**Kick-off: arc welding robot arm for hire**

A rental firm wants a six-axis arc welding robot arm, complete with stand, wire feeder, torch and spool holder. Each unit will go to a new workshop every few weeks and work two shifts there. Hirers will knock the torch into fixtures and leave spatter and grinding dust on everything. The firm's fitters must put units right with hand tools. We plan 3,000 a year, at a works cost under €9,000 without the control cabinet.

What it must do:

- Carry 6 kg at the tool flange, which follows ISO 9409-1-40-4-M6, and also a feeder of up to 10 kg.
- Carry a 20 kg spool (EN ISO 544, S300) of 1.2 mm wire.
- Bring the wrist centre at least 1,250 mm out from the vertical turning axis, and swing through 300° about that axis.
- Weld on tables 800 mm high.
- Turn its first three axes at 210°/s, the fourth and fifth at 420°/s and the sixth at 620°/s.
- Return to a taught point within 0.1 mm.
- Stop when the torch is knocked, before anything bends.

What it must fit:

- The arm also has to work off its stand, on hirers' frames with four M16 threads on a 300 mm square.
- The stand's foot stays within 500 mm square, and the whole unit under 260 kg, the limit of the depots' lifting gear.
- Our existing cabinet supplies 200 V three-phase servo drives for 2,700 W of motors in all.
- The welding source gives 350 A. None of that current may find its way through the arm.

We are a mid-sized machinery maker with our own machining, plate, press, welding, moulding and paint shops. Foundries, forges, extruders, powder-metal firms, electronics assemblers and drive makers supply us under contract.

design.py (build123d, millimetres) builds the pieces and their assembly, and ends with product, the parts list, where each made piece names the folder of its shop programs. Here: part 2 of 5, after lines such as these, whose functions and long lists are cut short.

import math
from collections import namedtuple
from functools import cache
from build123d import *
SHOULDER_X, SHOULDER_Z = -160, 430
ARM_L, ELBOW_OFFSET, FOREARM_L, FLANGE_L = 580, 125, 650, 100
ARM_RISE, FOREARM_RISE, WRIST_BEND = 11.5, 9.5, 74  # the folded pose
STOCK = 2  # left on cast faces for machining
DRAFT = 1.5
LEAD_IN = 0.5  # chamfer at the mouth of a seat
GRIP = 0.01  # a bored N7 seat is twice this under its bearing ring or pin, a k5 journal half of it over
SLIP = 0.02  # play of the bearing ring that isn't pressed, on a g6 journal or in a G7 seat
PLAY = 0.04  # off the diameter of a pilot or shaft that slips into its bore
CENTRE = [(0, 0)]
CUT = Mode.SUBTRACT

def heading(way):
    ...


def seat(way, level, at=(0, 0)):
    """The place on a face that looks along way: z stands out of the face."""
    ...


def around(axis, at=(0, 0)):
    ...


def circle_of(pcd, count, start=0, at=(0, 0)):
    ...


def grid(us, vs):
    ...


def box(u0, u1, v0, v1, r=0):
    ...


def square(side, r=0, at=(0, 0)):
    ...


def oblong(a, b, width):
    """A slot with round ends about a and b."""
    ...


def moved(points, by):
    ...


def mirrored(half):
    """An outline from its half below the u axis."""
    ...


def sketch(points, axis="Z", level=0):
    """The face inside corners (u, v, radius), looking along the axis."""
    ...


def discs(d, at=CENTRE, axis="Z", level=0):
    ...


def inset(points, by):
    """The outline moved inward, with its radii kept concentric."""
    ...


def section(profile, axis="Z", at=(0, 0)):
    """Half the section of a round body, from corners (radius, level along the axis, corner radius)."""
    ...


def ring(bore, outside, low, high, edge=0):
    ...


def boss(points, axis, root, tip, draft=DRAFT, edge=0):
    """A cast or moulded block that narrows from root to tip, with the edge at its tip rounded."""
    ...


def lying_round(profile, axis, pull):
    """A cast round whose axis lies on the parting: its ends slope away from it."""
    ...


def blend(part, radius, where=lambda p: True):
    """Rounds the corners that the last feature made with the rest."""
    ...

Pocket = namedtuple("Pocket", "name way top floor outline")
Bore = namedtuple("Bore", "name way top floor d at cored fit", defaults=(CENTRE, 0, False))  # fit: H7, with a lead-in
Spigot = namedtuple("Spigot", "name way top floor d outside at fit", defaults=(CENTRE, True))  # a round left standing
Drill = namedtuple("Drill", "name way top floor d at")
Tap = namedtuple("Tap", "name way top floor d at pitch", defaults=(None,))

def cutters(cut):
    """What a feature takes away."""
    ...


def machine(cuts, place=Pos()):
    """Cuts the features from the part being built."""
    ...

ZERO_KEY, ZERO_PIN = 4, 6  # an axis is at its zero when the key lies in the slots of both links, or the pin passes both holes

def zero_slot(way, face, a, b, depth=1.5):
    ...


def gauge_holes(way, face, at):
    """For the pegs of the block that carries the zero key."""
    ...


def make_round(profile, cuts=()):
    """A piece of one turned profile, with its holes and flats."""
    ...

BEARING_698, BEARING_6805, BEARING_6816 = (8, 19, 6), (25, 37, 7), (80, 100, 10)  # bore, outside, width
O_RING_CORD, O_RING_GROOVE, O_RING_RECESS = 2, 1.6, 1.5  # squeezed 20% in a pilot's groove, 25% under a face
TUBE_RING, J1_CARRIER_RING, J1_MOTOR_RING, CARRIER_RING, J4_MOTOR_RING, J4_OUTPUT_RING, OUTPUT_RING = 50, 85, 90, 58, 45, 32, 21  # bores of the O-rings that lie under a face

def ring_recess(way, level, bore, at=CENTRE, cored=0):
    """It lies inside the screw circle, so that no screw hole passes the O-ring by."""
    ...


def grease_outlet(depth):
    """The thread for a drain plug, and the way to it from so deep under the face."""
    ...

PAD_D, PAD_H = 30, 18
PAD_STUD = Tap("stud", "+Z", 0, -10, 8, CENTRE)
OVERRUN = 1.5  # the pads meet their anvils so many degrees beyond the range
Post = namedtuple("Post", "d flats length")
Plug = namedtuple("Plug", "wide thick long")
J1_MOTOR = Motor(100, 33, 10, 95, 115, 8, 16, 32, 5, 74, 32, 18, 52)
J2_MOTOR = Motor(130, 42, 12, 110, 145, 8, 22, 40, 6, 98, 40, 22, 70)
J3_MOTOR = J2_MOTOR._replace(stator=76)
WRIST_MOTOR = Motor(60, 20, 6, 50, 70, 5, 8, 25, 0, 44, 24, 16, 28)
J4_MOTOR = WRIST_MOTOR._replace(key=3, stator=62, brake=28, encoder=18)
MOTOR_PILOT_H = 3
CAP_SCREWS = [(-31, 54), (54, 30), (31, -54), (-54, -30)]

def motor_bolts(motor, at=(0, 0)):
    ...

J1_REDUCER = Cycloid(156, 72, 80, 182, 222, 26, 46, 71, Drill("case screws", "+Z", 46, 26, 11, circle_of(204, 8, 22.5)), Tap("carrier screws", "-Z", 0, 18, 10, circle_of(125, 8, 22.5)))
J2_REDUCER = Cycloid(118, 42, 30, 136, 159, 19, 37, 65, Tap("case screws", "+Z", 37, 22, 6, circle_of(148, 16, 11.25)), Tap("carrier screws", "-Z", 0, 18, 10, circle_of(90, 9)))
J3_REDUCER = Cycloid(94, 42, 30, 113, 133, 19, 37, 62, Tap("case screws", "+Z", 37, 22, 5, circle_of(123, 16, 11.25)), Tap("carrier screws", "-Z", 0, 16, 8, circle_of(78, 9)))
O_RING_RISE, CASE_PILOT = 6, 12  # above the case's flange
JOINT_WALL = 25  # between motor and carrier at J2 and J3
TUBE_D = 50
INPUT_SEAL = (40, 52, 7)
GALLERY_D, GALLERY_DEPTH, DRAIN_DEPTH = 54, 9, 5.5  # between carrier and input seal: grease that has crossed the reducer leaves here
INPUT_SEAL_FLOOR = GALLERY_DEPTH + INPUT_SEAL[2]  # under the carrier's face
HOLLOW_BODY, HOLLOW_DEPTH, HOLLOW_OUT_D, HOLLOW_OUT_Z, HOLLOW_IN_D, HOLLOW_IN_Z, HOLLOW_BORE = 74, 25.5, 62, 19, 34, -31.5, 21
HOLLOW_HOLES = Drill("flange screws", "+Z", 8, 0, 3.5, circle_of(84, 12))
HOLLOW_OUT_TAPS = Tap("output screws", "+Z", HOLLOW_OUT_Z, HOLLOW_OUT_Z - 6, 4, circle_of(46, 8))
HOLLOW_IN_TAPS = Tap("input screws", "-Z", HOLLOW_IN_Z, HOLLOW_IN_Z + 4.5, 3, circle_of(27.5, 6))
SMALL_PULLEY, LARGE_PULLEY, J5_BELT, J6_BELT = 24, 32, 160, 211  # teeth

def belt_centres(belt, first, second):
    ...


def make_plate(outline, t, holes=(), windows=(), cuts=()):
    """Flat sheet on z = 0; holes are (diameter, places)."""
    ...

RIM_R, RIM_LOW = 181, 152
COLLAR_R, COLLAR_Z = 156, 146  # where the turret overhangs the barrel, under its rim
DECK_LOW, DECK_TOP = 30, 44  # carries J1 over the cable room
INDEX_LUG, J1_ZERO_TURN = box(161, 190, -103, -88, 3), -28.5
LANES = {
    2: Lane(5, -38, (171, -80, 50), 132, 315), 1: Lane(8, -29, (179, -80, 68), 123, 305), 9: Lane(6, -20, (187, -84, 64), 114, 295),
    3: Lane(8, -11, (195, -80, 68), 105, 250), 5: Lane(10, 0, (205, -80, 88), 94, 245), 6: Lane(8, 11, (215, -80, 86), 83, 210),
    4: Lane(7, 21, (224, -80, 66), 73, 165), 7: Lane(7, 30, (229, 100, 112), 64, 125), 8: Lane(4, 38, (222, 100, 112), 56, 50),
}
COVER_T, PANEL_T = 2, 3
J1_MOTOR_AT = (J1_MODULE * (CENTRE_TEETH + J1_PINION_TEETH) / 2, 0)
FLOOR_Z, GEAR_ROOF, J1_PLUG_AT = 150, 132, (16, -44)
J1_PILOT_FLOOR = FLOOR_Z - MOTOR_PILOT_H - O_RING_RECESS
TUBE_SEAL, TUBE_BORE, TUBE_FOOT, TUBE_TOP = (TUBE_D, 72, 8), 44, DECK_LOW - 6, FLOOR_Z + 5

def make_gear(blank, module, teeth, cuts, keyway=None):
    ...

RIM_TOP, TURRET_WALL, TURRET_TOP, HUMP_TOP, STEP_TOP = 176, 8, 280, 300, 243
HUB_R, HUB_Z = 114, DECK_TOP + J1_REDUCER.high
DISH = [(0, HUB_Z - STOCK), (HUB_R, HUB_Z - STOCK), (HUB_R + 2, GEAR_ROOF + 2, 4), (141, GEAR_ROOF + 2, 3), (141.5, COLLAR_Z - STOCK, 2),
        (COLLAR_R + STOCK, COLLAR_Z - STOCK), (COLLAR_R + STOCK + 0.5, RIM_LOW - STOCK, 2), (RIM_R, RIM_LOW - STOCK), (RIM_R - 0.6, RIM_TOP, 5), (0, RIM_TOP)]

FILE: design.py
HOUSE = [(181, -72, 14), (181, 84, 14), (84, 124, 40), (-80, 124, 20), (-80, -100, 10), (-40, -119, 20), (68, -120, 60)]
STEP = [(-130, -50, 16), (-130, -102, 20), (-62, -160, 90), (66, -160, 90), (130, -102, 20), (130, -50, 16)]
NAME_PAD, NAME_FACE, POST_FACE, POST_BOSS_TOP = box(-61, 67, -168, -140, 4), -166, -148, 314
POST_BOSS = [(-40, 230, 7), (19, 230, 7), (19, POST_BOSS_TOP, 14), (-40, POST_BOSS_TOP, 14)]
SIDE_FACE = 172  # of the conduit box
HUMP = [(-76, 179, 14), (88, 179, 14), (88, 266, 14), (36, HUMP_TOP, 14), (-62, HUMP_TOP, 14), (-104, 258, 14), (-104, 212, 14)]
SIDE_WINDOW = [(-67, 197, 8), (70, 197, 8), (70, 256, 8), (30, 282, 8), (-55, 282, 8), (-86, 251, 8), (-86, 220, 8)]
SIDE_SCREWS = [(-68, 191), (75, 192), (76, 260), (32, 288), (-57, 288), (-92, 236)]
CONDUIT_D, CONDUIT_HOLE, CONDUIT_IN, MOUTH_WALL = 28.5, 35, 14, 9  # size 23: its six leads fill half of its bore
SIDE_PLUG_D, SIDE_PLUG_AT = 20, (4, 264)
CONDUIT_MOUTH = Plane((-82.6, 143, 278.6), x_dir=(0, 1, 0), z_dir=(-1, 0, 1)).location
J2_AT, J2_R, J2_MOTOR_Y, J2_FACE = (SHOULDER_X, SHOULDER_Z), 93, 20, 80
J2_CARRIER_Y = J2_MOTOR_Y + JOINT_WALL
J2_DRAIN, J2_DRAIN_CUTS = seat("-X", SHOULDER_X - J2_R, (J2_CARRIER_Y - DRAIN_DEPTH, SHOULDER_Z)), grease_outlet(J2_R - GALLERY_D / 2 + 2)  # between two carrier screws
UPRIGHT = [(170, -176, -40, 84), (220, -193, -52, 72), (270, -212, -61, 67), (320, -230, -65, 65), (370, -243, -70, 64), (420, -246, -74, 63)]  # z, front, back, right side
SHOULDER = [(-67, 262, 16), (-67, 523, J2_R), (-253, 523, J2_R), (-253, 398, 150), (-194, 262, 16)]
SCOOP = [(40, 440), (40, 362, 40), (-70, 312, 200), (-160, 292), (-160, 440)]  # under the J2 motor
TRAY_WELL = [(-206, 12, 8), (-146, -58, 70), (-82, -114, 40), (-30, -116, 8), (-30, 12, 8)]
CREST = [(-203, 500), (-201, 533, 4), (-190, 533, 4), (-180, 524, 6), (-136, 524, 6), (-126, 533, 4), (-112, 533, 4), (-108, 495)]
CREST_PAD, CREST_SEAT = box(-173, -139, 59, 73, 3), 525
CREST_TAPS = Tap("crest screws", "+Z", CREST_SEAT, CREST_SEAT - 7, 4, grid((-166, -146), (66,)))  # they blank the threads for a limit switch
J2_RANGE = (-155, 90)  # from upright
# The forward stop: the anvil is cut square to the arm's pad, which then takes 50 J, an overrun at 90 degrees a second.
# From higher speeds the controller's limits and the brakes slow the arm first
FORWARD_PAD, ANVIL_R, ANVIL_ROOT = ("+Z", 44, (170, 112)), 19, -85
J2_ANVIL = Pos(SHOULDER_X, 0, SHOULDER_Z) * Rot(0, J2_RANGE[0] - OVERRUN - 90, 0) * Pos(*FORWARD_PAD[2], FORWARD_PAD[1] + PAD_H)
TOP_COVER = [(176, -68, 10), (176, 80, 10), (94, 114, 10), (62, 114, 3), (62, 86, 3), (-50, 86, 10), (-50, -72, 20), (-20, -108, 20), (80, -109, 54)]
TOP_SEAT = [(200, -90, 12), (200, 132, 12), (60, 132, 11), (60, 88), (-51, 88, 11), (-51, -74, 12), (-22, -111, 12), (30, -111), (34, -140, 11), (150, -140, 12)]
TOP_OPENING = box(-38, 156, -70, 70, 22)
TOP_SCREWS, EYE_BOLTS = [(169, -59), (169, 68), (58, 80), (-42, 78), (-41, -68)], [(78, -94), (78, 101)]
POST_X, POST_BOLT_Z, POST_SCREW_Z = -10, 262, 300
NAME_PLATE, NAME_SCREWS = box(-59, 22, 192, 238, 2), grid((-54, 17), (215,))
RIM_TAPS = Tap("rim threads", "+Z", RIM_TOP + 1, RIM_LOW - STOCK - 2, 6, circle_of(340, 4, 225)[:3])  # for the user's fittings
RIM_GAUGE = gauge_holes("+Z", RIM_TOP, circle_of(344, 1, -31))
# The J1 stop is let into the rim: the pocket's walls take the blow, and the screws only keep the block in. It shears at 160 kN;
# from 45 kN its soft face upsets and takes up the energy of an overrun, after which it is renewed.
STOP_X, STOP_T, STOP_SEAT = -168, 18, RIM_LOW + 8
J1_STOP, STOP_SCREWS = box(STOP_X - 9, STOP_X + 9, -17, 17, 3.2), grid((STOP_X,), (-8, 8))
J1_LEADS, J1_LEAD_Z, LEAD_POST, LEAD_POST_AT, LEAD_CLAMP_H = {1: 10, 2: 18}, 240, Post(6, 10, 80), (27, 46), 20  # a clamp keeps J1's twist off its own motor's plugs
J2_ZERO = (41, 96)  # the pin hole in the crest, from J2; the arm's meets it when the arm is upright
TURRET_CUTS = [
    Bore("hub face", "-Z", HUB_Z - STOCK, HUB_Z, 2 * HUB_R + 8, cored=170),
    Bore("case pilot", "-Z", HUB_Z, DECK_TOP + J1_REDUCER.length + 0.5, J1_REDUCER.body + 0.1, cored=136, fit=True),  # F8
    Bore("gear room", "-Z", DECK_TOP + J1_REDUCER.length, GEAR_ROOF, 146, cored=40),
    Tap("case screws", "-Z", HUB_Z, HUB_Z + 18, 10, J1_REDUCER.case_taps.at),
    Spigot("collar's face", "-Z", COLLAR_Z - STOCK, COLLAR_Z, 2 * COLLAR_R - 24, 2 * COLLAR_R + 6, fit=False),
    Spigot("collar and rim's underside", "-Z", COLLAR_Z, RIM_LOW, 2 * COLLAR_R, 2 * RIM_R + 4, fit=False),
    Pocket("stop pocket", "-Z", RIM_LOW, STOP_SEAT, inset(J1_STOP, -0.15)),
    Tap("stop screws", "-Z", STOP_SEAT, STOP_SEAT + 14, 8, STOP_SCREWS),
    zero_slot("-Z", RIM_LOW, *[circle_of(d, 1, J1_ZERO_TURN)[0] for d in (346, 370)], depth=7),
    Pocket("cover seat", "+Z", TURRET_TOP + 4, TURRET_TOP, TOP_SEAT),
    Pocket("motor and seal face", "+Z", FLOOR_Z + STOCK, FLOOR_Z, box(-22, 141, -54, 54, 11)),
    Bore("motor pilot", "+Z", FLOOR_Z, J1_PILOT_FLOOR, J1_MOTOR.pilot, [J1_MOTOR_AT], fit=True),
    Bore("pinion room", "+Z", J1_PILOT_FLOOR, FLOOR_Z - 37, 46, [J1_MOTOR_AT]),
    Bore("seal seat", "-Z", GEAR_ROOF, GEAR_ROOF + TUBE_SEAL[2], TUBE_SEAL[1], cored=40, fit=True),
    Bore("way for the tube", "-Z", GEAR_ROOF + TUBE_SEAL[2], FLOOR_Z + 3, TUBE_D + 4, cored=40),
    Tap("motor screws", "+Z", FLOOR_Z, FLOOR_Z - 12, J1_MOTOR.screw, motor_bolts(J1_MOTOR, J1_MOTOR_AT)),
    Tap("lead post", "+Z", FLOOR_Z, FLOOR_Z - 10, LEAD_POST.d, [LEAD_POST_AT]),
    Tap("grease plug", "+Z", FLOOR_Z, GEAR_ROOF - 2, 10, [J1_PLUG_AT], 1),
    Tap("cover screws", "+Z", TURRET_TOP, TURRET_TOP - 13, 5, TOP_SCREWS),
    Tap("lifting eye threads", "+Z", TURRET_TOP, TURRET_TOP - 21, 10, EYE_BOLTS),
    Pocket("J2 motor face", "-Y", J2_MOTOR_Y - STOCK - 1, J2_MOTOR_Y, square(144, 11, J2_AT)),
    Bore("J2 motor pilot", "-Y", J2_MOTOR_Y, J2_MOTOR_Y + 4, J2_MOTOR.pilot, [J2_AT], 36, True),
    Bore("way for the input gear", "-Y", J2_MOTOR_Y + 4, J2_CARRIER_Y, 44, [J2_AT], 36),
    Bore("carrier screw heads", "-Y", J2_MOTOR_Y + 4, J2_CARRIER_Y - 10, 18, moved(J2_REDUCER.carrier_taps.at, J2_AT)),
    Drill("carrier screws", "-Y", J2_CARRIER_Y - 10, J2_CARRIER_Y + 4, 11, moved(J2_REDUCER.carrier_taps.at, J2_AT)),
    Tap("J2 motor screws", "-Y", J2_MOTOR_Y, J2_MOTOR_Y + 16, J2_MOTOR.screw, motor_bolts(J2_MOTOR, J2_AT)),
    Pocket("post seat", "-Y", POST_FACE - 3, POST_FACE, box(-54, 42, STEP_TOP + 3, POST_BOSS_TOP + 12, 11)),
    Tap("post bolts", "-Y", POST_FACE, POST_FACE + 21, 12, [(POST_X, POST_BOLT_Z), (POST_X, POST_SCREW_Z)]),
    Pocket("rating plate seat", "-Y", NAME_FACE - 4, NAME_FACE, box(-84, 90, RIM_TOP + 5, 256, 11)),
    Tap("rating plate screws", "-Y", NAME_FACE, NAME_FACE + 7, 3, NAME_SCREWS),
    Bore("barrel face", "+Y", J2_FACE + STOCK, J2_FACE, 2 * J2_R + 6, [J2_AT], 160),
    Bore("zero pin hole", "+Y", J2_FACE - 1, 50, ZERO_PIN, moved([J2_ZERO], J2_AT), fit=True),
    Bore("J2 carrier seat", "+Y", J2_CARRIER_Y + 3, J2_CARRIER_Y, J2_REDUCER.carrier, [J2_AT], 36, True),
    ring_recess("+Y", J2_CARRIER_Y, CARRIER_RING, [J2_AT], 44),
    Bore("grease gallery", "+Y", J2_CARRIER_Y - O_RING_RECESS, J2_CARRIER_Y - GALLERY_DEPTH, GALLERY_D, [J2_AT], 44),
    Bore("J2 seal seat", "+Y", J2_CARRIER_Y - GALLERY_DEPTH, J2_CARRIER_Y - INPUT_SEAL_FLOOR, INPUT_SEAL[1], [J2_AT], 44, True),
    Pocket("side cover seat", "+Y", SIDE_FACE + STOCK, SIDE_FACE, box(-125, 110, 178, 320, 21)),
    Tap("side cover screws", "+Y", SIDE_FACE, SIDE_FACE - 10, 5, SIDE_SCREWS),
]


def upright_section(z, front, back, right, wall=0):
    lean = (z - 170) * 0.03
    return sketch(inset([(back, right, 14), (front + 8, right, 20), (front - 2, 14, 40), (-152 + lean, -68 + lean, 90), (-88, -130 + lean, 50), (-30, -136 + lean, 12), (back - 1, 0, 60)], wall), "Z", z)


def j2_anvil():
    """A boss along x, cut off square to the pad, and its rib to the upright."""
    x, *at = J2_ANVIL.position
    with BuildPart() as anvil:
        revolve(section([(0, x - 20), (ANVIL_R, x - 20), (ANVIL_R + 1.5, ANVIL_ROOT), (0, ANVIL_ROOT)], "X", at), around("X", at))
        split(bisect_by=Plane(J2_ANVIL))
        fillet(anvil.faces().sort_by(Axis.X)[0].edges(), 2)
        add(boss(box(x + 8, ANVIL_ROOT - 1, at[1] - 10, at[1] + 10, 6), "Y", 60, at[0]))
    return anvil.part


@cache
def turret_skin():
    with BuildPart() as skin:
        loft([upright_section(*row) for row in UPRIGHT])
        extrude(sketch(SCOOP, "X", -300), 300, mode=CUT)
        blend(skin, 5, lambda p: p.Z < UPRIGHT[-1][0] - 5)
        add(boss(STEP, "Z", RIM_TOP - 3, STEP_TOP, edge=12))
        blend(skin, 8, lambda p: p.Z > RIM_TOP and p.X < -38)
        add(boss(NAME_PAD, "Z", RIM_TOP - 8, STEP_TOP + 2, draft=1, edge=2))
        blend(skin, 4, lambda p: p.Z > RIM_TOP)
        add(boss(HOUSE, "Z", RIM_TOP - 4, TURRET_TOP + STOCK, draft=1, edge=5))
        blend(skin, 4, lambda p: p.Z > RIM_TOP and p.X > -20)
        revolve(section(DISH))
        blend(skin, 3, lambda p: p.Z > RIM_TOP - 0.01 and p.Y < -60)
        add(boss(TRAY_WELL, "Z", 400, TURRET_TOP + 1, edge=4), mode=CUT)
        add(boss(POST_BOSS, "Y", -112, POST_FACE - 3, edge=5))
        add(boss(HUMP, "Y", SIDE_FACE + STOCK, 89, draft=1, edge=9))
        add(boss(SHOULDER, "Y", 66, J2_MOTOR_Y + 2, draft=1, edge=13))
        revolve(section([(0, 50), (J2_R - 0.6, 50), (J2_R - 1.4, J2_FACE + STOCK), (0, J2_FACE + STOCK)], "Y", J2_AT), around("Y", J2_AT))
        add(boss(square(134, 14, J2_AT), "Y", J2_CARRIER_Y, J2_MOTOR_Y - STOCK))
        add(boss(CREST, "Y", J2_FACE - 1, 52))
        add(boss(CREST_PAD, "Z", CREST_SEAT - 4, CREST_SEAT))
        add(j2_anvil())
    return skin.part


@cache
def turret_room():
    roof = TURRET_TOP - 10
    with BuildPart() as room:
        add(boss([(x, y, max(r, 5)) for x, y, r in inset(HOUSE, TURRET_WALL + 1)], "Z", RIM_TOP + 5, roof, draft=1, edge=3))
        add(boss(inset(STEP, TURRET_WALL + 1), "Z", RIM_TOP - 9, STEP_TOP - 9, draft=1, edge=5))
        loft([upright_section(*row, TURRET_WALL + 1) for row in ((168, -175, -40, 84), UPRIGHT[1], (271, -212, -54, 67))])
        add(boss(box(-196, -76, 20, 57, 10), "Z", roof - 2, 336, edge=4))
        add(boss(inset(HUMP, MOUTH_WALL), "Y", SIDE_FACE - 6, 101, draft=1, edge=3))
        extrude(sketch(SIDE_WINDOW, "Y", SIDE_FACE - 12), 20)
        extrude(CONDUIT_MOUTH * discs(CONDUIT_HOLE)[0], 14, both=True)
        extrude(sketch(TOP_OPENING, "Z", roof - 5), 22)
        extrude(discs(30, EYE_BOLTS, "Z", roof - 8), 12, mode=CUT)  # bosses for the whole shank of an M10 lifting eye
        extrude(sketch(box(-190, STOP_X + 11, -20, 20, 8), "Z", STOP_SEAT), 23, mode=CUT)  # boss over the J1 stop
        add(boss([(-120, -60, 30), (-60, -105, 30), (70, -100, 30), (146, -53, 14), (146, 53, 14), (70, 105, 30), (-70, 105, 20), (-120, 50, 30)], "Z", RIM_TOP + 8, FLOOR_Z + STOCK, edge=4))
        revolve(section([(0, HUB_Z - 10), (88, HUB_Z - 10), (87, 113, 3), (70, 113), (69, GEAR_ROOF - STOCK, 3), (22, GEAR_ROOF - STOCK), (22, RIM_TOP), (0, RIM_TOP)]))
        revolve(section([(0, 10), (18, 10), (18, J2_CARRIER_Y + 3), (82, J2_CARRIER_Y + 3, 4), (83, J2_FACE + 6), (0, J2_FACE + 6)], "Y", J2_AT), around("Y", J2_AT))
    return room.part


def make_turret():
    with BuildPart() as turret:
        add(turret_skin())
        add(turret_room(), mode=CUT)
        machine([RIM_TAPS, RIM_GAUGE, CREST_TAPS, *TURRET_CUTS])
        machine(J2_DRAIN_CUTS, J2_DRAIN)
    return turret.part


TOP_COVER_T, DOME_R, DOME_H = 3, 54, 16
J2_LEAD_HOLE = oblong((-21, -56), (-1, -56), 22)  # it passes the plugs of J2's leads
J2_LEADS = {3: (-21, -52), 4: (-20, -60)}
DOME_AT = (8, 14)
TOP_COVER_CUTS = [Drill("screw holes", "+Z", TOP_COVER_T, -1, 5.5, TOP_SCREWS), Drill("lifting eye holes", "+Z", TOP_COVER_T, -1, 11, EYE_BOLTS)]


def dome(wall):
    """The bulge over the harness where it turns out of the tube."""
    with BuildPart() as bulge:
        revolve(section([(0, 2 - wall), (DOME_R - wall / 3, 2 - wall), (DOME_R - 20 - wall / 3, DOME_H - wall, 14 - wall), (0, DOME_H - wall)], "Z", DOME_AT), around("Z", DOME_AT))
    return bulge.part


def turret_cover_skin():
    with BuildPart() as skin:
        add(boss(TOP_COVER, "Z", 0, TOP_COVER_T, draft=1))
        add(dome(0))
    return skin.part


def turret_cover_rooms():
    return [dome(TOP_COVER_T), boss(J2_LEAD_HOLE, "Z", 0, TOP_COVER_T)]


def make_turret_cover():
    with BuildPart() as cover:
        add(turret_cover_skin())
        add(turret_cover_rooms(), mode=CUT)
        machine(TOP_COVER_CUTS)
    return cover.part


def make_turret_side_cover():
    return make_plate(inset(HUMP, 2), COVER_T, [(5.5, SIDE_SCREWS), (SIDE_PLUG_D, [SIDE_PLUG_AT])])


def make_lead_clamp():
    x, y = LEAD_POST_AT
    with BuildPart() as clamp:
        extrude(sketch(box(J1_LEADS[1] - 8, x + 7, y - 6, y + 6, 2), "Z", J1_LEAD_Z), LEAD_CLAMP_H / 2, both=True)
        extrude([discs(LANES[k].d, [(u, J1_LEAD_Z)], "Y", y)[0] for k, u in J1_LEADS.items()], 6, both=True, mode=CUT)
        extrude(discs(6.6, [LEAD_POST_AT], "Z", J1_LEAD_Z), LEAD_CLAMP_H, both=True, mode=CUT)
    return clamp.part


def make_rating_plate():
    return make_plate(NAME_PLATE, 1, [(3.4, NAME_SCREWS)])


def make_j1_stop(drilled=True):
    return make_plate(J1_STOP, STOP_T, cuts=J1_STOP_CUTS * drilled)


J1_STOP_CUTS = [Drill("screw holes", "+Z", STOP_T, -1, 8.5, STOP_SCREWS)]

# ---------------------------------------------------------------- cap of the J2 and J3 motors: rim on z = 0
CAP_WALL, CAP_SHOULDER, CAP_H, CAP_DISC = 2.5, 22, 32, 112
CAP = [(64, 40, 5), (42, 42, 3), (41, 64, 5), (-41, 64, 5), (-42, 42, 3), (-64, 40, 5), (-64, -40, 5), (-42, -42, 3), (-41, -77, 5), (-19, -77, 5), (-18, -64, 3), (41, -64, 5), (42, -42, 3), (64, -40, 5)]


def cap_skin():
    with BuildPart() as skin:
        add(boss(CAP, "Z", 0, CAP_SHOULDER, edge=3))
        revolve(section([(0, 10), (CAP_DISC / 2, 10), (CAP_DISC / 2 - 1, CAP_H, 4), (0, CAP_H)]))
    return skin.part


def cap_room():
    """The inside, less the four screw bosses, and with the holes through them."""
    with BuildPart() as room:
        add(boss(inset(CAP, CAP_WALL), "Z", 0, CAP_SHOULDER - CAP_WALL, edge=1))
        revolve(section([(0, 10), (CAP_DISC / 2 - CAP_WALL, 10), (CAP_DISC / 2 - 1 - CAP_WALL, CAP_H - CAP_WALL, 1.5), (0, CAP_H - CAP_WALL)]))
        for at in CAP_SCREWS:
            revolve(section([(0, 0), (3.9, 0), (4.3, CAP_SHOULDER), (0, CAP_SHOULDER)], "Z", at), around("Z", at), mode=CUT)
            revolve(section([(0, 0), (2.5, 0), (2.2, CAP_SHOULDER), (0, CAP_SHOULDER)], "Z", at), around("Z", at))
    return room.part


def make_motor_cap():
    with BuildPart() as cap:
        add(cap_skin())
        add(cap_room(), mode=CUT)
    return cap.part


# ---------------------------------------------------------------- lower arm: a closed box with a channel for the conduit, bowed back and away from the motors
ARM_ROWS = [  # x, inner face, outer face, back, front
    (-46, 103, 123, -32, 32), (10, 99, 133, -58, 50), (70, 97, 150, -84, 48), (130, 105, 174, -100, 37), (190, 112, 188, -105, 31), (250, 112, 189, -106, 30),
    (310, 112, 189, -107, 30), (370, 112, 189, -106, 30), (425, 109, 187, -103, 31), (475, 98, 172, -96, 36), (525, 86, 143, -78, 42), (570, 86, 120, -49, 40), (612, 90, 107, -24, 24)]
ARM_EDGE, ARM_FACE = 14, 184
CHANNEL_FLOOR, CHANNEL_Z = 150, -40
CHANNEL_ROWS = [  # x, floor, back, front; it widens at mid-length for the earth post
    (-50, 126, -18, 18), (10, 126, -42, 34), (70, 136, -60, 24), (130, 147, -65, 0), (190, CHANNEL_FLOOR, -62, -17), (250, CHANNEL_FLOOR, -62, -16),
    (320, CHANNEL_FLOOR, -62, -2), (380, CHANNEL_FLOOR, -62, -16), (425, CHANNEL_FLOOR, -64, -17), (475, 142, -72, -6), (525, 125, -60, 16), (570, 110, -36, 26), (614, 110, -11, 11)]
ARM_WALL = 6
CHANNEL_MOUTH = [(60, -48, 16), (229, -48, 16), (116, 68, 16), (60, 68, 16)]  # where the loop round J2 comes in
MOUTH_ROOT = 14  # radius at the foot of its slanted wall, where J1's starts and stops bend the arm most
BOX_ROWS = [  # x, inner wall, outer wall, back, front: the box closes round the channel, for 130 kN m/rad in torsion from hub to hub
    (106, 109, 157, -86, 33), (140, 113, 170, -94, 28), (190, 119, 177, -97, 23), (250, 119, 177, -98, 22),
    (310, 119, 177, -99, 22), (370, 119, 177, -98, 22), (425, 116, 176, -95, 23), (482, 104, 161, -86, 29)]
J3_AT, J3_R, J3_MOTOR_Y, J3_FACE = (ARM_L, 0), 77, 8, 68
J3_CARRIER_Y = J3_MOTOR_Y + JOINT_WALL
J2_HUB_Y, J3_HUB_Y = J2_CARRIER_Y + J2_REDUCER.high, J3_CARRIER_Y + J3_REDUCER.high
J2_SCREW_Y, J3_SCREW_Y = J2_HUB_Y + 18, J3_HUB_Y + 18
ARM_PLUGS = [(124, [(0, 0), (48, 0)]), (108, [J3_AT, (ARM_L - 38, 0)])]  # of J2 and of J3: seat, the air vent for the first fill, and the grease inlet
HUB_GAP = 5  # between a cored room and the carrier that turns in it
STOP_PADS = [FORWARD_PAD, ("-Z", -110, (170, 112)), ("+Z", 57, (482, 93)), ("-Z", -91, (528, 93))]  # way, seat, place; each meets within 4 degrees past the range
ARM_BOSSES = [(452, -57), (232, -50)]  # seats for the user's cable clamps
ARM_BOSS_Y, CLAMP_THREADS = 97, moved(ARM_BOSSES, (-22, -4))
CLIP_X, CLIP_L, CLIP_Y = (234, 384), 32, (CHANNEL_FLOOR + ARM_FACE) / 2  # the cover squeezes the conduit's clips into the channel
CLIP_SCREWS = grid(CLIP_X, (CHANNEL_Z - 36, CHANNEL_Z + 36))
CORE_HOLE_D, CORE_HOLES = 28, grid(CLIP_X, (CHANNEL_Z,))  # in the channel's floor; the clips plug them
ARM_EARTH, EARTH_SEAT = [(324, -15)], CHANNEL_FLOOR + 2  # no motor earths this link, so it has a lead of its own
J3_ZERO = (19, -89)  # the pin hole in the elbow's lug; the arm's meets it when the forearm is square to the arm
ARM_ZEROS = [(103, (J2_ZERO[1], -J2_ZERO[0])), (97, (ARM_L + J3_ZERO[1], -J3_ZERO[0]))]  # seat, place
ARM_COVER = [(186, -102, 6), (310, -105, 400), (428, -100, 6), (428, 28, 6), (186, 28, 6)]
ARM_COVER_SCREWS = [(196, -98.5), (310, -100.5), (418, -96.5), (196, 24), (310, 23.5), (418, 24)]

ARM_TAPS = [Tap("clamp threads", "-Y", ARM_BOSS_Y, ARM_BOSS_Y + 12, 8, CLAMP_THREADS), *[Tap("pad stud", way, level, level - 12 * heading(way).Z, PAD_STUD.d, [at]) for way, level, at in STOP_PADS]]
ARM_CUTS = [
    Bore("J2 hub face", "-Y", J2_HUB_Y - 5, J2_HUB_Y, 2 * J2_R + 6, cored=120),
    Bore("J2 case pilot", "-Y", J2_HUB_Y, J2_HUB_Y + CASE_PILOT + 1, J2_REDUCER.body, cored=122, fit=True),
    Bore("J3 hub face", "-Y", J3_HUB_Y - 5, J3_HUB_Y, 2 * J3_R + 6, [J3_AT], 96),
    Bore("J3 case pilot", "-Y", J3_HUB_Y, J3_HUB_Y + CASE_PILOT + 1, J3_REDUCER.body, [J3_AT], 98, True),
    Tap("tie threads", "-Y", ARM_BOSS_Y, ARM_BOSS_Y + 8, 4, moved(ARM_BOSSES, (-8, 10)) + moved(ARM_BOSSES, (4, -12))),
    *[Bore("zero pin seats", "-Y", y - 5, y, 12, [at]) for y, at in ARM_ZEROS],
    *[Bore("zero pin holes", "-Y", y, y + 10, ZERO_PIN, [at], fit=True) for y, at in ARM_ZEROS],
    *[Drill("holes in the pads' lugs", "-Y", y - 17, y - 10, 4, [(x, level - 8 * heading(way).Z)]) for way, level, (x, y) in STOP_PADS],
    Pocket("cover seat", "+Y", ARM_FACE + 7, ARM_FACE, box(135, 480, -130, 55, 12)),
    Tap("cover screws", "+Y", ARM_FACE, ARM_FACE - 10, 4, ARM_COVER_SCREWS),
    Tap("clip screws", "+Y", ARM_FACE, ARM_FACE - 10, 4, CLIP_SCREWS),
    Bore("earth seat", "+Y", EARTH_SEAT + 5, EARTH_SEAT, 18, ARM_EARTH),
    Tap("earth screw", "+Y", EARTH_SEAT, EARTH_SEAT - 12, 6, ARM_EARTH),
    Bore("J2 screw heads", "+Y", 152, J2_SCREW_Y, 11, J2_REDUCER.case_taps.at),
    Drill("J2 case screws", "-Y", J2_HUB_Y, J2_SCREW_Y + 0.5, 6.6, J2_REDUCER.case_taps.at),
    Bore("J3 screw heads", "+Y", 154, J3_SCREW_Y, 9.5, moved(J3_REDUCER.case_taps.at, J3_AT)),
    Drill("J3 case screws", "-Y", J3_HUB_Y, J3_SCREW_Y + 0.5, 5.5, moved(J3_REDUCER.case_taps.at, J3_AT)),
    *[Bore("plug seats", "+Y", y + 17, y, 18, at) for y, at in ARM_PLUGS],
    *[Tap("grease plugs", "+Y", y, y - 12, 10, at, 1) for y, at in ARM_PLUGS],
]


def arm_section(x, inner, outer, back, front):
    """Widest at the parting, z = 0."""
    lean, r = math.tan(math.radians(DRAFT)), min(ARM_EDGE, 0.4 * (outer - inner))
    return sketch([(inner, 0), (inner - lean * back, back, r), (outer + lean * back, back, r / 4), (outer, 0), (outer - lean * front, front, r / 4), (inner + lean * front, front, r)], "X", x)


def hub_section(r, face, unit, at):
    crown = face + unit.length - unit.high + HUB_GAP + 8
    return section([(0, face - 4.5), (r, face - STOCK), (r, face + 24, 5), (unit.body / 2 + 12, face + 25, 3), (unit.body / 2 + 3, crown - 1.5, 8), (0, crown + 0.5)], "Y", at)


@cache
def arm_skin():
    with BuildPart() as skin:
        loft([arm_section(*row) for row in ARM_ROWS])
        revolve(hub_section(J2_R, J2_HUB_Y, J2_REDUCER, (0, 0)), Axis.Y)
        revolve(hub_section(J3_R, J3_HUB_Y, J3_REDUCER, J3_AT), around("Y", J3_AT))
        for way, level, (x, y) in STOP_PADS:
            out = heading(way).Z
            add(boss(box(x - 18, x + 18, y - 17, y + 22, 5), "Z", level - out * 34, level))
        for x, z in ARM_BOSSES:
            add(boss([(u, v, 16) for u, v in circle_of(96, 4, -12, (x, z))], "Y", 118, ARM_BOSS_Y, draft=5, edge=2))
    return skin.part


def channel(wall=0):
    """The conduit's channel, open toward +y; with a wall, what it takes from the box."""
    with BuildPart() as trough:
        loft([sketch(inset([(floor, back, 8), (215, back - 2, 4), (215, front + 2, 4), (floor, front, 8)], -wall), "X", x) for x, floor, back, front in CHANNEL_ROWS])
        add(boss(inset(CHANNEL_MOUTH, -wall), "Y", 210, CHANNEL_FLOOR + 3 - wall, edge=MOUTH_ROOT + wall))
    return trough.part


@cache
def arm_box():
    with BuildPart() as room:
        loft([sketch(box(*row, 4), "X", x) for x, *row in BOX_ROWS])
        add(channel(ARM_WALL), mode=CUT)
        extrude(discs(CORE_HOLE_D, CORE_HOLES, "Y", CHANNEL_FLOOR - 12), 16)
    return room.part


def earth_boss():
    with BuildPart() as post:
        extrude(discs(16, ARM_EARTH, "Y", EARTH_SEAT + STOCK), -8)
    return post.part


def hub_rooms():
    """For the carriers of the J2 and the J3 reducer."""
    rooms = []
    for unit, face, at in ((J2_REDUCER, J2_HUB_Y, (0, 0)), (J3_REDUCER, J3_HUB_Y, J3_AT)):
        floor, r = face + unit.length - unit.high + HUB_GAP, unit.carrier / 2 + HUB_GAP
        with BuildPart() as room:
            revolve(section([(0, face - 8), (r + 1, face - 8), (r, floor, 3), (0, floor)], "Y", at), around("Y", at))
        rooms.append(room.part)
    return rooms


@cache
def arm_room():
    with BuildPart() as room:
        add(channel())
        add(earth_boss(), mode=CUT)
        add(arm_box())
        add(hub_rooms())
    return room.part


def make_lower_arm():
    with BuildPart() as arm:
        add(arm_skin())
        add(arm_room(), mode=CUT)
        machine(ARM_TAPS + ARM_CUTS)
    return arm.part


def make_conduit_clip():
    """A rubber block, 1 higher than the channel under the cover, with a peg that is tight in its hole."""
    r, at = CORE_HOLE_D / 2 + 0.75, (0, CHANNEL_Z)
    with BuildPart() as clip:
        extrude(sketch(box(CHANNEL_FLOOR, ARM_FACE + 1, CHANNEL_Z - 20, CHANNEL_Z + 20, 8), "X"), CLIP_L / 2, both=True)
        revolve(section([(0, CHANNEL_FLOOR - 8), (r, CHANNEL_FLOOR - 8, -1.5), (r, CHANNEL_FLOOR + 1), (0, CHANNEL_FLOOR + 1)], "Y", at), around("Y", at))
        extrude(discs(CONDUIT_D, [(CLIP_Y, CHANNEL_Z)], "X"), CLIP_L, both=True, mode=CUT)
    return clip.part


def make_arm_cover():
    return make_plate(inset(ARM_COVER, -1), COVER_T, [(4.5, ARM_COVER_SCREWS + CLIP_SCREWS)])


# ---------------------------------------------------------------- elbow housing and J4 drive
J4_AT, J4_R, J4_SEAM, J4_BACK, FEEDER_PAD_Z = (0, ELBOW_OFFSET), 72, -178, -60, 211
J4_SEAT, J4_MOTOR_X = -118, J4_BACK
NECK_SEAT_FLOOR = J4_SEAM + BEARING_6816[2] + 1  # the outer ring floats: the reducer alone locates J4
J4_PILOT_FLOOR = J4_MOTOR_X - MOTOR_PILOT_H - O_RING_RECESS
J4_MODULE, J4_GEAR_TEETH, J4_PINION_TEETH, J4_MOTOR_TURN, WAVE_RATIO = 1, 52, 38, 18, 50
J4_MOTOR_AT = circle_of(J4_MODULE * (J4_GEAR_TEETH + J4_PINION_TEETH), 1, J4_MOTOR_TURN, J4_AT)[0]
LINER_D, LINER_FLANGE, LINER_SEAL = 20, 5, (20, 30, 5)
ELBOW_SIDE = [(-55, -J3_R, J3_R), (J3_R, -J3_R, J3_R), (J3_R, 76, 14), (-60, 98, 20), (-118, 98, 14)]
WEB_ROWS = [(24, -80, -30, 16), (56, -102, -46, 5), (88, -138, -70, -28), (120, -160, -84, -50)]  # z, front, back, left side
SHELF_Z, SHELF = 69, [(-84, -34, 8), (79, -12, 8), (79, 62, 8), (-84, 62, 8)]  # roof over the J3 motor's flange
RIB = [(-90, 71, 5), (70, 71, 5), (70, 84, 6), (-90, 150, 5)]
CHEEK = [(-70, 40, 8), (60, 20, 10), (86, 82, 16), (40, 97, 60), (-70, 97, 8)]
SADDLE = box(-162, J4_BACK + STOCK, 78, 203, 12)  # the J4 gear case, between barrel and junction box
SADDLE_POCKET = [(104, 194), (8, 194, 5), (8, 178, 5), (66, 166, 20), (76, 128, 20), (40, 90, 20), (26, 72, 4), (52, 72, 4), (52, 86, 4), (104, 86)]  # cored from the junction box
JUNCTION = [(-166, 58, 14), (-76, 58, 8), (-32, 91, 20), (-14, 114, 30), (66, 152, 14), (62, 184, 14), (-8, 208, 30), (-166, 208, 14)]
JUNCTION_IN, JUNCTION_WALL, JUNCTION_FACE = 92, 7, 168
JUNCTION_SCREWS = [(-156, 68), (-80, 67), (-10, 126), (55, 168), (-12, 198), (-156, 198)]
ELBOW_MOUTH = Plane((-56, 138, 73), x_dir=(0, 1, 0), z_dir=(3, 0, -4)).location
WINDOW_Z, WINDOW_FALL = 181, 0.2  # the leads' way out to the motors and the feeder: its middle over J3, and its slope
LEAD_WINDOW = oblong(*[(x, WINDOW_Z - WINDOW_FALL * x) for x in (-39, 34)], 15)
BRANCHES = {k: (d, (x, WINDOW_Z - WINDOW_FALL * x)) for k, d, x in (  # cable: diameter, place in the window
    (21, 4, -39), (15, 5, -32), (16, 4, -26), (17, 5, -20), (18, 4, -14), (22, 6, -7), (20, 4, 0), (19, 7, 7), (14, 4, 14), (13, 5, 20), (12, 4, 27), (11, 7, 34))}
BLOCK_Y, BLOCK_H, BLOCK_W, BRANCH_Y, BRANCH_RUN = JUNCTION_IN + JUNCTION_WALL + 2, 32, 16, 125, (-20, -19)  # the junction block, and each lead's way from the window to it
BLOCK_PLACE = seat("-Y", BLOCK_Y + BLOCK_H, (BRANCH_RUN[0], WINDOW_Z + BRANCH_RUN[1])) * Rot(0, 0, -math.degrees(math.atan(WINDOW_FALL)))
BLOCK_HOLES = grid((-112, 26), (-BLOCK_W / 2,))
BLOCK_TAPS = Tap("junction block screws", "+Y", BLOCK_Y, JUNCTION_IN - 1, 4, [(p.X, p.Z) for p in ((BLOCK_PLACE * Pos(hole)).position for hole in BLOCK_HOLES)])
TERMINALS, TIERS = range(-60, 21, 5), (5.5, 12.5, 19.5, 26.5)  # 68 for the 59 cores that leave
Trunk = namedtuple("Trunk", "slot run at straight plug")  # its place in the conduit and its run out of it; its plug's place along the block and the run into that
TRUNKS = {  # by cable
    5: Trunk((-3, 5.5), 9, -46, 16, Plug(32, 17, 20)),  # 6 x 3 poles at 5 mm, for twelve phases, the brake pair and earth
    6: Trunk((-6, -4), 7, -79, 20, Plug(16, 22, 20)),  # 4 x 6 poles at 3.5 mm, for four encoders
    7: Trunk((2, -7.5), 7, -104, 19, Plug(17, 22, 20)),  # 3 x 4 poles at 5 mm, for feeder, valve and arc voltage
    8: Trunk((5.5, 7), 12, -14, 12, Plug(12, 12, 20)),  # 2 x 2 poles at 5 mm, for the shock sensor
}
J3_RANGE = (-8, 184)  # from the folded pose
ANVIL_SIDES = (76, 84)  # the upper anvil leaves room for the tools at the J4 motor
CLAMP_LUG, CLAMP_HOLES = box(-4, 42, -98, -60, 5), moved([(-15, 0), (15, 0)], J3_ZERO)
J3_DRAIN, J3_DRAIN_CUTS = Rot(0, 10, 0) * seat("-Z", -J3_R, (0, J3_CARRIER_Y - DRAIN_DEPTH)), grease_outlet(J3_R - GALLERY_D / 2 + 2)  # between two carrier screws
J4_PLUG_AT = (-113, 108)
J4_PLUG_TAP = Tap("grease plug", "-Y", -J4_R - 2, 7 - J4_R, 10, [J4_PLUG_AT], 1)
J4_GREASE_WAY, J4_WAY_PLACE = Drill("grease way", "-Y", 12, 58, 4, CENTRE), Pos(J4_PLUG_AT[0] - 2, J4_PLUG_TAP.top, J4_PLUG_AT[1]) * Rot(0, 0, -30)  # slanting to the gear room
J4_VENT, J4_VENT_CUTS = Pos(-71, 43, 203), grease_outlet(48)  # old grease leaves over the pinion, across the gears from the inlet
BRACKET_SCREWS = grid((-150, -131), (-22, 22))
J4_REDUCER_TAPS = Tap("reducer screws", "-X", J4_SEAT, J4_SEAT + 10, 3, moved(HOLLOW_HOLES.at, J4_AT))
ELBOW_CUTS = [
    Pocket("J3 motor face", "-Y", J3_MOTOR_Y - 24, J3_MOTOR_Y, square(136, 11)),
    Bore("J3 motor pilot", "-Y", J3_MOTOR_Y, J3_MOTOR_Y + 4, J3_MOTOR.pilot, cored=36, fit=True),
    Bore("way for the input gear", "-Y", J3_MOTOR_Y + 4, J3_CARRIER_Y, 44, cored=36),
    Bore("carrier screw heads", "-Y", J3_MOTOR_Y + 4, J3_CARRIER_Y - 12, 14, J3_REDUCER.carrier_taps.at),
    Drill("carrier screws", "-Y", J3_CARRIER_Y - 12, J3_CARRIER_Y + 4, 9, J3_REDUCER.carrier_taps.at),
    Tap("J3 motor screws", "-Y", J3_MOTOR_Y, J3_MOTOR_Y + 16, J3_MOTOR.screw, motor_bolts(J3_MOTOR)),
    Pocket("index mark", "-Y", -J4_R, 1.5 - J4_R, box(J4_SEAM - 12, J4_SEAM + 13, ELBOW_OFFSET - 22, ELBOW_OFFSET + 22, 6.2)),
    zero_slot("-Y", 1.5 - J4_R, (J4_SEAM - 5, ELBOW_OFFSET), (J4_SEAM + 9, ELBOW_OFFSET)),
    gauge_holes("-Y", 1.5 - J4_R, grid((J4_SEAM + 6,), (ELBOW_OFFSET - 8, ELBOW_OFFSET + 8))),
    Bore("barrel face", "+Y", J3_FACE + STOCK, J3_FACE, 2 * J3_R + 2, cored=130),
    Bore("J3 carrier seat", "+Y", J3_CARRIER_Y + 3, J3_CARRIER_Y, J3_REDUCER.carrier, cored=36, fit=True),
    ring_recess("+Y", J3_CARRIER_Y, CARRIER_RING, cored=44),
    Bore("grease gallery", "+Y", J3_CARRIER_Y - O_RING_RECESS, J3_CARRIER_Y - GALLERY_DEPTH, GALLERY_D, cored=44),
    Bore("J3 seal seat", "+Y", J3_CARRIER_Y - GALLERY_DEPTH, J3_CARRIER_Y - INPUT_SEAL_FLOOR, INPUT_SEAL[1], cored=44, fit=True),
    Pocket("cover seat", "+Y", JUNCTION_FACE + STOCK, JUNCTION_FACE, box(-185, 85, 40, 228, 25)),
    Tap("cover screws", "+Y", JUNCTION_FACE, JUNCTION_FACE - 10, 4, JUNCTION_SCREWS),
    Tap("clamp threads", "+Y", 66, 53, 5, CLAMP_HOLES),
    Bore("zero pin hole", "+Y", 66, 55, ZERO_PIN, [J3_ZERO], fit=True),
    Bore("junction block seats", "+Y", BLOCK_Y + STOCK, BLOCK_Y, 14, BLOCK_TAPS.at),
    Bore("front face", "-X", J4_SEAM - STOCK, J4_SEAM, 2 * J4_R + 6, [J4_AT], 92),
    Bore("bearing seat", "-X", J4_SEAM, NECK_SEAT_FLOOR, BEARING_6816[1] + SLIP, [J4_AT], 92, True),
    Bore("way for the reducer", "-X", NECK_SEAT_FLOOR, J4_SEAM + 24, 96, [J4_AT], 92),
    Bore("reducer seat", "-X", J4_SEAT - STOCK, J4_SEAT, 96, [J4_AT], 60),
    Bore("reducer pilot", "-X", J4_SEAT, J4_SEAT + HOLLOW_DEPTH + 1, HOLLOW_BODY, [J4_AT], 48, True),
    Bore("gear room", "-X", J4_SEAT + HOLLOW_DEPTH, J4_MOTOR_X - 11, 60, [J4_AT]),
    Pocket("J4 motor face", "+X", J4_MOTOR_X + STOCK, J4_MOTOR_X, square(62, 6, J4_MOTOR_AT)),
    Bore("J4 motor pilot", "+X", J4_MOTOR_X, J4_PILOT_FLOOR, WRIST_MOTOR.pilot, [J4_MOTOR_AT], fit=True),
    Bore("pinion room", "+X", J4_PILOT_FLOOR, J4_MOTOR_X - 32, 44, [J4_MOTOR_AT]),
    Bore("liner seal face", "+X", J4_MOTOR_X + STOCK, J4_MOTOR_X, LINER_SEAL[1] + 4, [J4_AT]),
    Bore("liner seal seat", "+X", J4_MOTOR_X, J4_MOTOR_X - LINER_SEAL[2], LINER_SEAL[1], [J4_AT], fit=True),
    Drill("way for the liner", "+X", J4_MOTOR_X - LINER_SEAL[2], J4_MOTOR_X - 12, LINER_D + 3, [J4_AT]),
    Tap("J4 motor screws", "+X", J4_MOTOR_X, J4_MOTOR_X - 7.3, WRIST_MOTOR.screw, motor_bolts(WRIST_MOTOR, J4_MOTOR_AT)),  # blind to the gear room
    Pocket("feeder pad", "+Z", FEEDER_PAD_Z + STOCK, FEEDER_PAD_Z, box(-180, -78, -56, 56, 21)),
    Tap("feeder bracket screws", "+Z", FEEDER_PAD_Z, FEEDER_PAD_Z - 14, 8, BRACKET_SCREWS),
]


@cache
def elbow_skin():
    with BuildPart() as skin:
        revolve(section([(0, J4_SEAM - STOCK), (J4_R, J4_SEAM - STOCK), (J4_R, J4_BACK - 1, 22), (0, J4_BACK - 1)], "X", J4_AT), around("X", J4_AT))
        loft([sketch(box(front, back, left, 60, 20), "Z", z) for z, front, back, left in WEB_ROWS])
        blend(skin, 12, lambda p: p.Y < 50)
        add(boss(SADDLE, "Y", JUNCTION_IN + 4, -20, draft=0.5, edge=10))
        blend(skin, 6, lambda p: p.Z > 170 and p.X < -75)
        add(boss(box(-160, -97, -33, 38, 6), "Z", 180, FEEDER_PAD_Z + STOCK, edge=3))
        blend(skin, 4)
        add(boss(JUNCTION, "Y", JUNCTION_FACE + STOCK, JUNCTION_IN, draft=0.5, edge=9))
        blend(skin, 6)
        add(boss(ELBOW_SIDE, "Y", 63, J3_MOTOR_Y + 2, edge=11))
        blend(skin, 3, lambda p: p.Y < 50)
        revolve(section([(0, 50), (J3_R - 0.6, 50), (J3_R - 1.2, J3_FACE + STOCK), (0, J3_FACE + STOCK)], "Y"), Axis.Y)
        add(boss(square(132, 14), "Y", J3_MOTOR_Y - STOCK, J3_CARRIER_Y + 10, edge=8))
        add(boss(SHELF, "Z", SHELF_Z, SHELF_Z + 11, edge=4))
        add(Pos(0, -18, 0) * Rot(0, 0, 8) * boss(RIB, "Y", 3, -4, edge=3))
        add(boss(CHEEK, "Y", 67, 57, edge=3))
        add(boss(CLAMP_LUG, "Y", 66, 56, edge=2))
        add(boss(square(24, 5, J4_PLUG_AT), "Y", -56, -J4_R - 2, draft=5, edge=2))
        for (way, level, (x, y)), end, side in zip(STOP_PADS[2:], J3_RANGE, ANVIL_SIDES):
            out = heading(way).Z
            anvil = box(x - ARM_L - 20, x - ARM_L + 20, level + out * PAD_H, level + out * (PAD_H + 30), 4)
            add(Rot(0, out * OVERRUN - end - ARM_RISE - FOREARM_RISE, 0) * boss(anvil, "Y", y + 17, side, draft=1, edge=2))
    return skin.part


@cache
def elbow_room():
    with BuildPart() as room:
        extrude(sketch(SADDLE_POCKET, "X", -112), 32)
        extrude(sketch(box(16, 52, 46, 79, 8), "X", -93), 30)
        add(boss(inset(JUNCTION, MOUTH_WALL - 1), "Y", JUNCTION_FACE - 8, JUNCTION_IN + JUNCTION_WALL, draft=0.5))
        extrude(sketch(inset(JUNCTION, 16), "Y", JUNCTION_FACE - 10), 16)
        extrude(discs(12, BLOCK_TAPS.at, "Y", BLOCK_Y + STOCK), JUNCTION_IN - BLOCK_Y, mode=CUT)
        extrude(ELBOW_MOUTH * discs(CONDUIT_HOLE)[0], 12, both=True)
        extrude(sketch(LEAD_WINDOW, "Y", JUNCTION_IN - 3), 14)
        revolve(section([(0, J4_SEAM - 6), (46, J4_SEAM - 6), (46, J4_SEAM + 16, 2), (63, J4_SEAM + 20, 6), (63, J4_SEAT - STOCK, 6), (34, J4_SEAT - STOCK), (33, J4_SEAT + 24, 3), (26, J4_SEAT + 24), (25, J4_MOTOR_X - 14, 3), (0, J4_MOTOR_X - 14)], "X", J4_AT), around("X", J4_AT))
        revolve(section([(0, 0), (18, 0), (18, J3_CARRIER_Y + 3), (68.5, J3_CARRIER_Y + 3, 4), (69.5, J3_FACE + 6), (0, J3_FACE + 6)], "Y"), Axis.Y)
    return room.part


def make_elbow_housing():
    with BuildPart() as housing:
        add(elbow_skin())
        add(elbow_room(), mode=CUT)
        machine([*ELBOW_CUTS, J4_REDUCER_TAPS, BLOCK_TAPS, J4_PLUG_TAP])
        machine([J4_GREASE_WAY], J4_WAY_PLACE)
        machine(J4_VENT_CUTS, J4_VENT)
        machine(J3_DRAIN_CUTS, J3_DRAIN)
    return housing.part


def make_junction_block():
    """The leads from the base plug in below; those to motors, feeder and sensor leave its spring terminals above."""
    with BuildPart() as block:
        extrude(sketch([(-119, -BLOCK_W, 2), (39, -BLOCK_W, -7), (39, 0, 2), (-119, 0, 5)]), BLOCK_H)
        extrude([sketch(square(3, at=(u, -4))) for u in TERMINALS], 2, mode=CUT)  # the terminals' release holes
        extrude(discs(3, grid(TERMINALS, TIERS), "Y"), -2, mode=CUT)  # their mouths
        extrude(discs(4.5, BLOCK_HOLES), BLOCK_H, mode=CUT)
    return block.part


def make_elbow_cover():
    return make_plate(inset(JUNCTION, 1), COVER_T, [(4.5, JUNCTION_SCREWS)])


J4_GEAR_TIP, J4_PINION_TIP = J4_MODULE * (J4_GEAR_TEETH + 2) / 2, J4_MODULE * (J4_PINION_TEETH + 2) / 2
J4_GEAR_FACE = 6  # from the end of the hollow input shaft
J4_GEAR = [(10.5, 0), (HOLLOW_IN_D / 2, 0), (HOLLOW_IN_D / 2, -3, -LEAD_IN), (J4_GEAR_TIP, -3), (J4_GEAR_TIP, J4_GEAR_FACE), (10.5, J4_GEAR_FACE)]
J4_GEAR_CUTS = [Drill("screw holes", "+Z", J4_GEAR_FACE, -0.5, 3.4, HOLLOW_IN_TAPS.at)]
J4_PINION = [(4, 7, -LEAD_IN), (10, 7, -LEAD_IN), (10, 19), (J4_PINION_TIP, 19), (J4_PINION_TIP, 29), (4, 29, -LEAD_IN)]  # from the motor's flange
J4_KEY_TOP, J4_KEYWAY = 5.2, 5.4
J4_PINION_TAP = Tap("set screw", "+X", 10, 2, 4, [(0, 13)])

# ---------------------------------------------------------------- forearm neck
NECK_R, NECK_BACK, NECK_FRONT, NECK_PILOT = 71, J4_SEAM - 1, -272, 100
J4_OUTPUT_X = J4_SEAT - HOLLOW_OUT_Z
NECK_WEB = J4_OUTPUT_X - 10
NECK_HUB_R, NECK_HUB_END = BEARING_6816[0] / 2, J4_OUTPUT_X + 3
FORK_SCREWS = circle_of(127, 6)  # a 12 mm driver passes the fork's sides, top and bottom
LINER_SLOTS = {15: (-2.5, 2.5), 16: (2.5, 2.5), 17: (2.5, -2.5), 18: (-2.5, -2.5)}  # cable: its place in the liner
# The wrist motors' leads leave the liner in a loose coil, which winds and unwinds with J4, and are gripped and plugged under the hatch
COIL_X, COIL_BEND, COIL_R, COIL_TURNS = (-196, -220), 19, 46, (45, 90, 150, 210, 270, 330)
SOCKET_AT, SOCKET_SIDE, SOCKET_FACE, SOCKET_BACK, LEAD_GRIP_T = (-230, 10), 28, -6, 13, 8  # its middle in x and z; its faces in y
NECK_PLUGS = {k: (SOCKET_AT[0] + math.copysign(7, y), SOCKET_AT[1] - math.copysign(7, z)) for k, (y, z) in LINER_SLOTS.items()}
SOCKET_POST, SOCKET_POSTS, SOCKET_TOP = Post(4, 7, 50), grid(SOCKET_AT[:1], (-2, 9)), SOCKET_AT[1] + SOCKET_SIDE / 2
POST_SEAT = SOCKET_TOP - SOCKET_SIDE - SOCKET_POST.length
POST_TAPS = Tap("socket posts", "+Z", POST_SEAT, POST_SEAT - 7.5, SOCKET_POST.d, SOCKET_POSTS)
HATCH_X, HATCH_SPAN, HATCH_SCREW_TURN, HATCH_T = (-250, -193), 67, 59, 1.5
HATCH_R, HATCH_MID = NECK_R + 0.1, sum(HATCH_X) / 2
HATCH_TAP = Tap("hatch screw", "+Z", NECK_R + 0.1, NECK_R - 11, 4, [(HATCH_MID, 0)])
HATCH_TURNS = [Rot(side * HATCH_SCREW_TURN, 0, 0) for side in (1, -1)]
NECK_CUTS = [
    Bore("hub end", "+X", NECK_HUB_END + 4, NECK_HUB_END, 2 * NECK_HUB_R + 10),
    Spigot("relief", "+X", NECK_HUB_END, J4_SEAM + 12, BEARING_6816[0] - 0.2, 2 * NECK_HUB_R + 20),  # the ring slides over it, and is led square onto its seat
    Spigot("bearing seat", "+X", J4_SEAM + 12, J4_SEAM, BEARING_6816[0] + GRIP, 2 * NECK_HUB_R + 20, fit=False),
    Spigot("back face", "+X", J4_SEAM + 3, NECK_BACK, 2 * NECK_HUB_R + 5, 2 * NECK_R + 6, fit=False),
    Bore("output pilot", "+X", NECK_HUB_END, J4_OUTPUT_X, HOLLOW_OUT_D, fit=True),
    ring_recess("+X", J4_OUTPUT_X, J4_OUTPUT_RING),
    Bore("liner seat", "+X", J4_OUTPUT_X - O_RING_RECESS, NECK_WEB - 3, LINER_D, fit=True),
    Drill("output screws", "+X", J4_OUTPUT_X, NECK_WEB - 3, 4.5, HOLLOW_OUT_TAPS.at),
    Bore("front face", "-X", NECK_FRONT - 4, NECK_FRONT, 2 * NECK_R + 6, cored=90),
    Bore("fork pilot", "-X", NECK_FRONT, NECK_FRONT + 6, NECK_PILOT, cored=90, fit=True),
    Bore("liner flange seat", "-X", NECK_WEB - STOCK, NECK_WEB, 60),
    ring_recess("-X", NECK_WEB, LINER_D, cored=LINER_D),
    Tap("fork screws", "-X", NECK_FRONT, NECK_FRONT + 13, 5, FORK_SCREWS),
    Pocket("index mark", "-Y", -NECK_R, 1.5 - NECK_R, box(NECK_BACK - 12, NECK_BACK + 12, -22, 22, 6.2)),
    zero_slot("-Y", 1.5 - NECK_R, (NECK_BACK - 9, 0), (NECK_BACK + 5, 0)),
    gauge_holes("-Y", 1.5 - NECK_R, grid((NECK_BACK - 6,), (-8, 8))),
    Pocket("hand hole", "+Z", NECK_R, 42, box(HATCH_X[0] + 8, HATCH_X[1] - 8, -42, 42, 11)),
    Bore("post seats", "+Z", POST_SEAT + STOCK, POST_SEAT, 16, SOCKET_POSTS),
]
LINER = [(8, -LINER_FLANGE, -1), (28, -LINER_FLANGE, -LEAD_IN), (28, 0), ((LINER_D - PLAY) / 2, 0), ((LINER_D - PLAY) / 2, J4_MOTOR_X - NECK_WEB, -0.6), (8, J4_MOTOR_X - NECK_WEB, -0.6)]
LINER_CUTS = [Drill("screw holes", "-Z", -LINER_FLANGE, 0.5, 4.5, HOLLOW_OUT_TAPS.at)]


def neck_skin():
    with BuildPart() as skin:
        add(lying_round([(0, NECK_BACK + 3.4), (NECK_R, NECK_BACK + 3.4), (NECK_R, NECK_FRONT + 12, 40), (NECK_R - 2.9, NECK_FRONT - 3.4), (0, NECK_FRONT - 3.4)], "X", "Y"))
        add(lying_round(ring(0, 2 * (NECK_HUB_R + STOCK), NECK_BACK - 5, NECK_HUB_END + 3), "X", "Y"))
        blend(skin, 3)
    return skin.part


def neck_room():
    with BuildPart() as room:
        revolve(section([(0, NECK_WEB - STOCK), (33, NECK_WEB - STOCK, 3), (34, NECK_BACK - 8, 5), (NECK_R - 8, NECK_BACK - 8, 6), (NECK_R - 8, NECK_FRONT + 26, 6), (47, NECK_FRONT + 12, 3), (47, NECK_FRONT - 60), (0, NECK_FRONT - 62)], "X"), Axis.X)
        add(boss(oblong(*SOCKET_POSTS, 11), "Z", 5 - NECK_R, POST_SEAT + STOCK), mode=CUT)
        blend(room, 2)
    return room.part


def make_forearm_neck():
    with BuildPart() as neck:
        add(neck_skin())
        add(neck_room(), mode=CUT)
        machine([*NECK_CUTS, POST_TAPS])
        add([turn * cutters(HATCH_TAP)[0] for turn in HATCH_TURNS], mode=CUT)
    return neck.part


def make_hatch():
    with BuildPart() as hatch:
        revolve(Rot(-HATCH_SPAN, 0, 0) * sketch(box(*HATCH_X, HATCH_R, HATCH_R + HATCH_T), "Y"), Axis.X, 2 * HATCH_SPAN)
        fillet(hatch.edges().filter_by(lambda edge: edge.length < 2 * HATCH_T), 5)
        for turn in HATCH_TURNS:
            extrude(turn * discs(4.5, HATCH_TAP.at)[0], 2 * NECK_R, mode=CUT)
    return hatch.part


def make_j4_gear():
    return make_gear(J4_GEAR, J4_MODULE, J4_GEAR_TEETH, J4_GEAR_CUTS)


def make_j4_pinion():
    return make_gear(J4_PINION, J4_MODULE, J4_PINION_TEETH, [J4_PINION_TAP], box(0, J4_KEYWAY, -J4_MOTOR.key / 2, J4_MOTOR.key / 2))


def make_j4_liner():
    return make_round(LINER, LINER_CUTS)


def grip_outline():
    return sketch(square(SOCKET_SIDE - 3, 2, SOCKET_AT), "Y", SOCKET_BACK)


def make_wrist_lead_socket():
    """The leads pass the liner with bare crimp contacts, which then latch in its back, inside the hood for the grip."""
    with BuildPart() as socket:
        extrude(sketch(square(SOCKET_SIDE, 3, SOCKET_AT), "Y", SOCKET_FACE), SOCKET_BACK + LEAD_GRIP_T - SOCKET_FACE)
        extrude(grip_outline(), LEAD_GRIP_T, mode=CUT)
        extrude(discs(4.5, SOCKET_POSTS, "Z", SOCKET_TOP), -SOCKET_SIDE, mode=CUT)
    return socket.part


def make_wrist_lead_grip():
    """It holds each lead by its sheath, so that J4's twist doesn't reach the contacts."""
    with BuildPart() as grip:
        extrude(grip_outline(), LEAD_GRIP_T)
        extrude([discs(BRANCHES[k][0], [at], "Y", SOCKET_BACK)[0] for k, at in NECK_PLUGS.items()], LEAD_GRIP_T, mode=CUT)
    return grip.part


# ---------------------------------------------------------------- forearm fork
J5_AT = (-FOREARM_L, 0)
FORK_HALF, FORK_GAP, FORK_ROOT, FORK_FLANGE, NOSE_R = 57, 45, -522, NECK_FRONT - 9, 46
FORK_SEAT = NECK_FRONT - 5  # the screws' heads are sunk in notches of the flange
CHEEK_WEB, PLATE_SEAT, MOTOR_PLATE_T = 51, 42, 6
PLATE_HALF, PLATE_ROOM = 49, 52  # from a wrist motor's axis to the ends of its plate, and of the plate's seat
J5_MOTOR_AT = (belt_centres(J5_BELT, LARGE_PULLEY, SMALL_PULLEY) - FOREARM_L, 0)
J6_MOTOR_AT = (belt_centres(J6_BELT, SMALL_PULLEY, SMALL_PULLEY) - FOREARM_L, 0)
FORK_SIDE = mirrored([(-704, 0, 10), (-677, -NOSE_R, 48), (-362, -NOSE_R - 1, 200), (-310, -43, 10)])
FORK_CROWN = 4  # of its top and bottom, from the covers to the parting
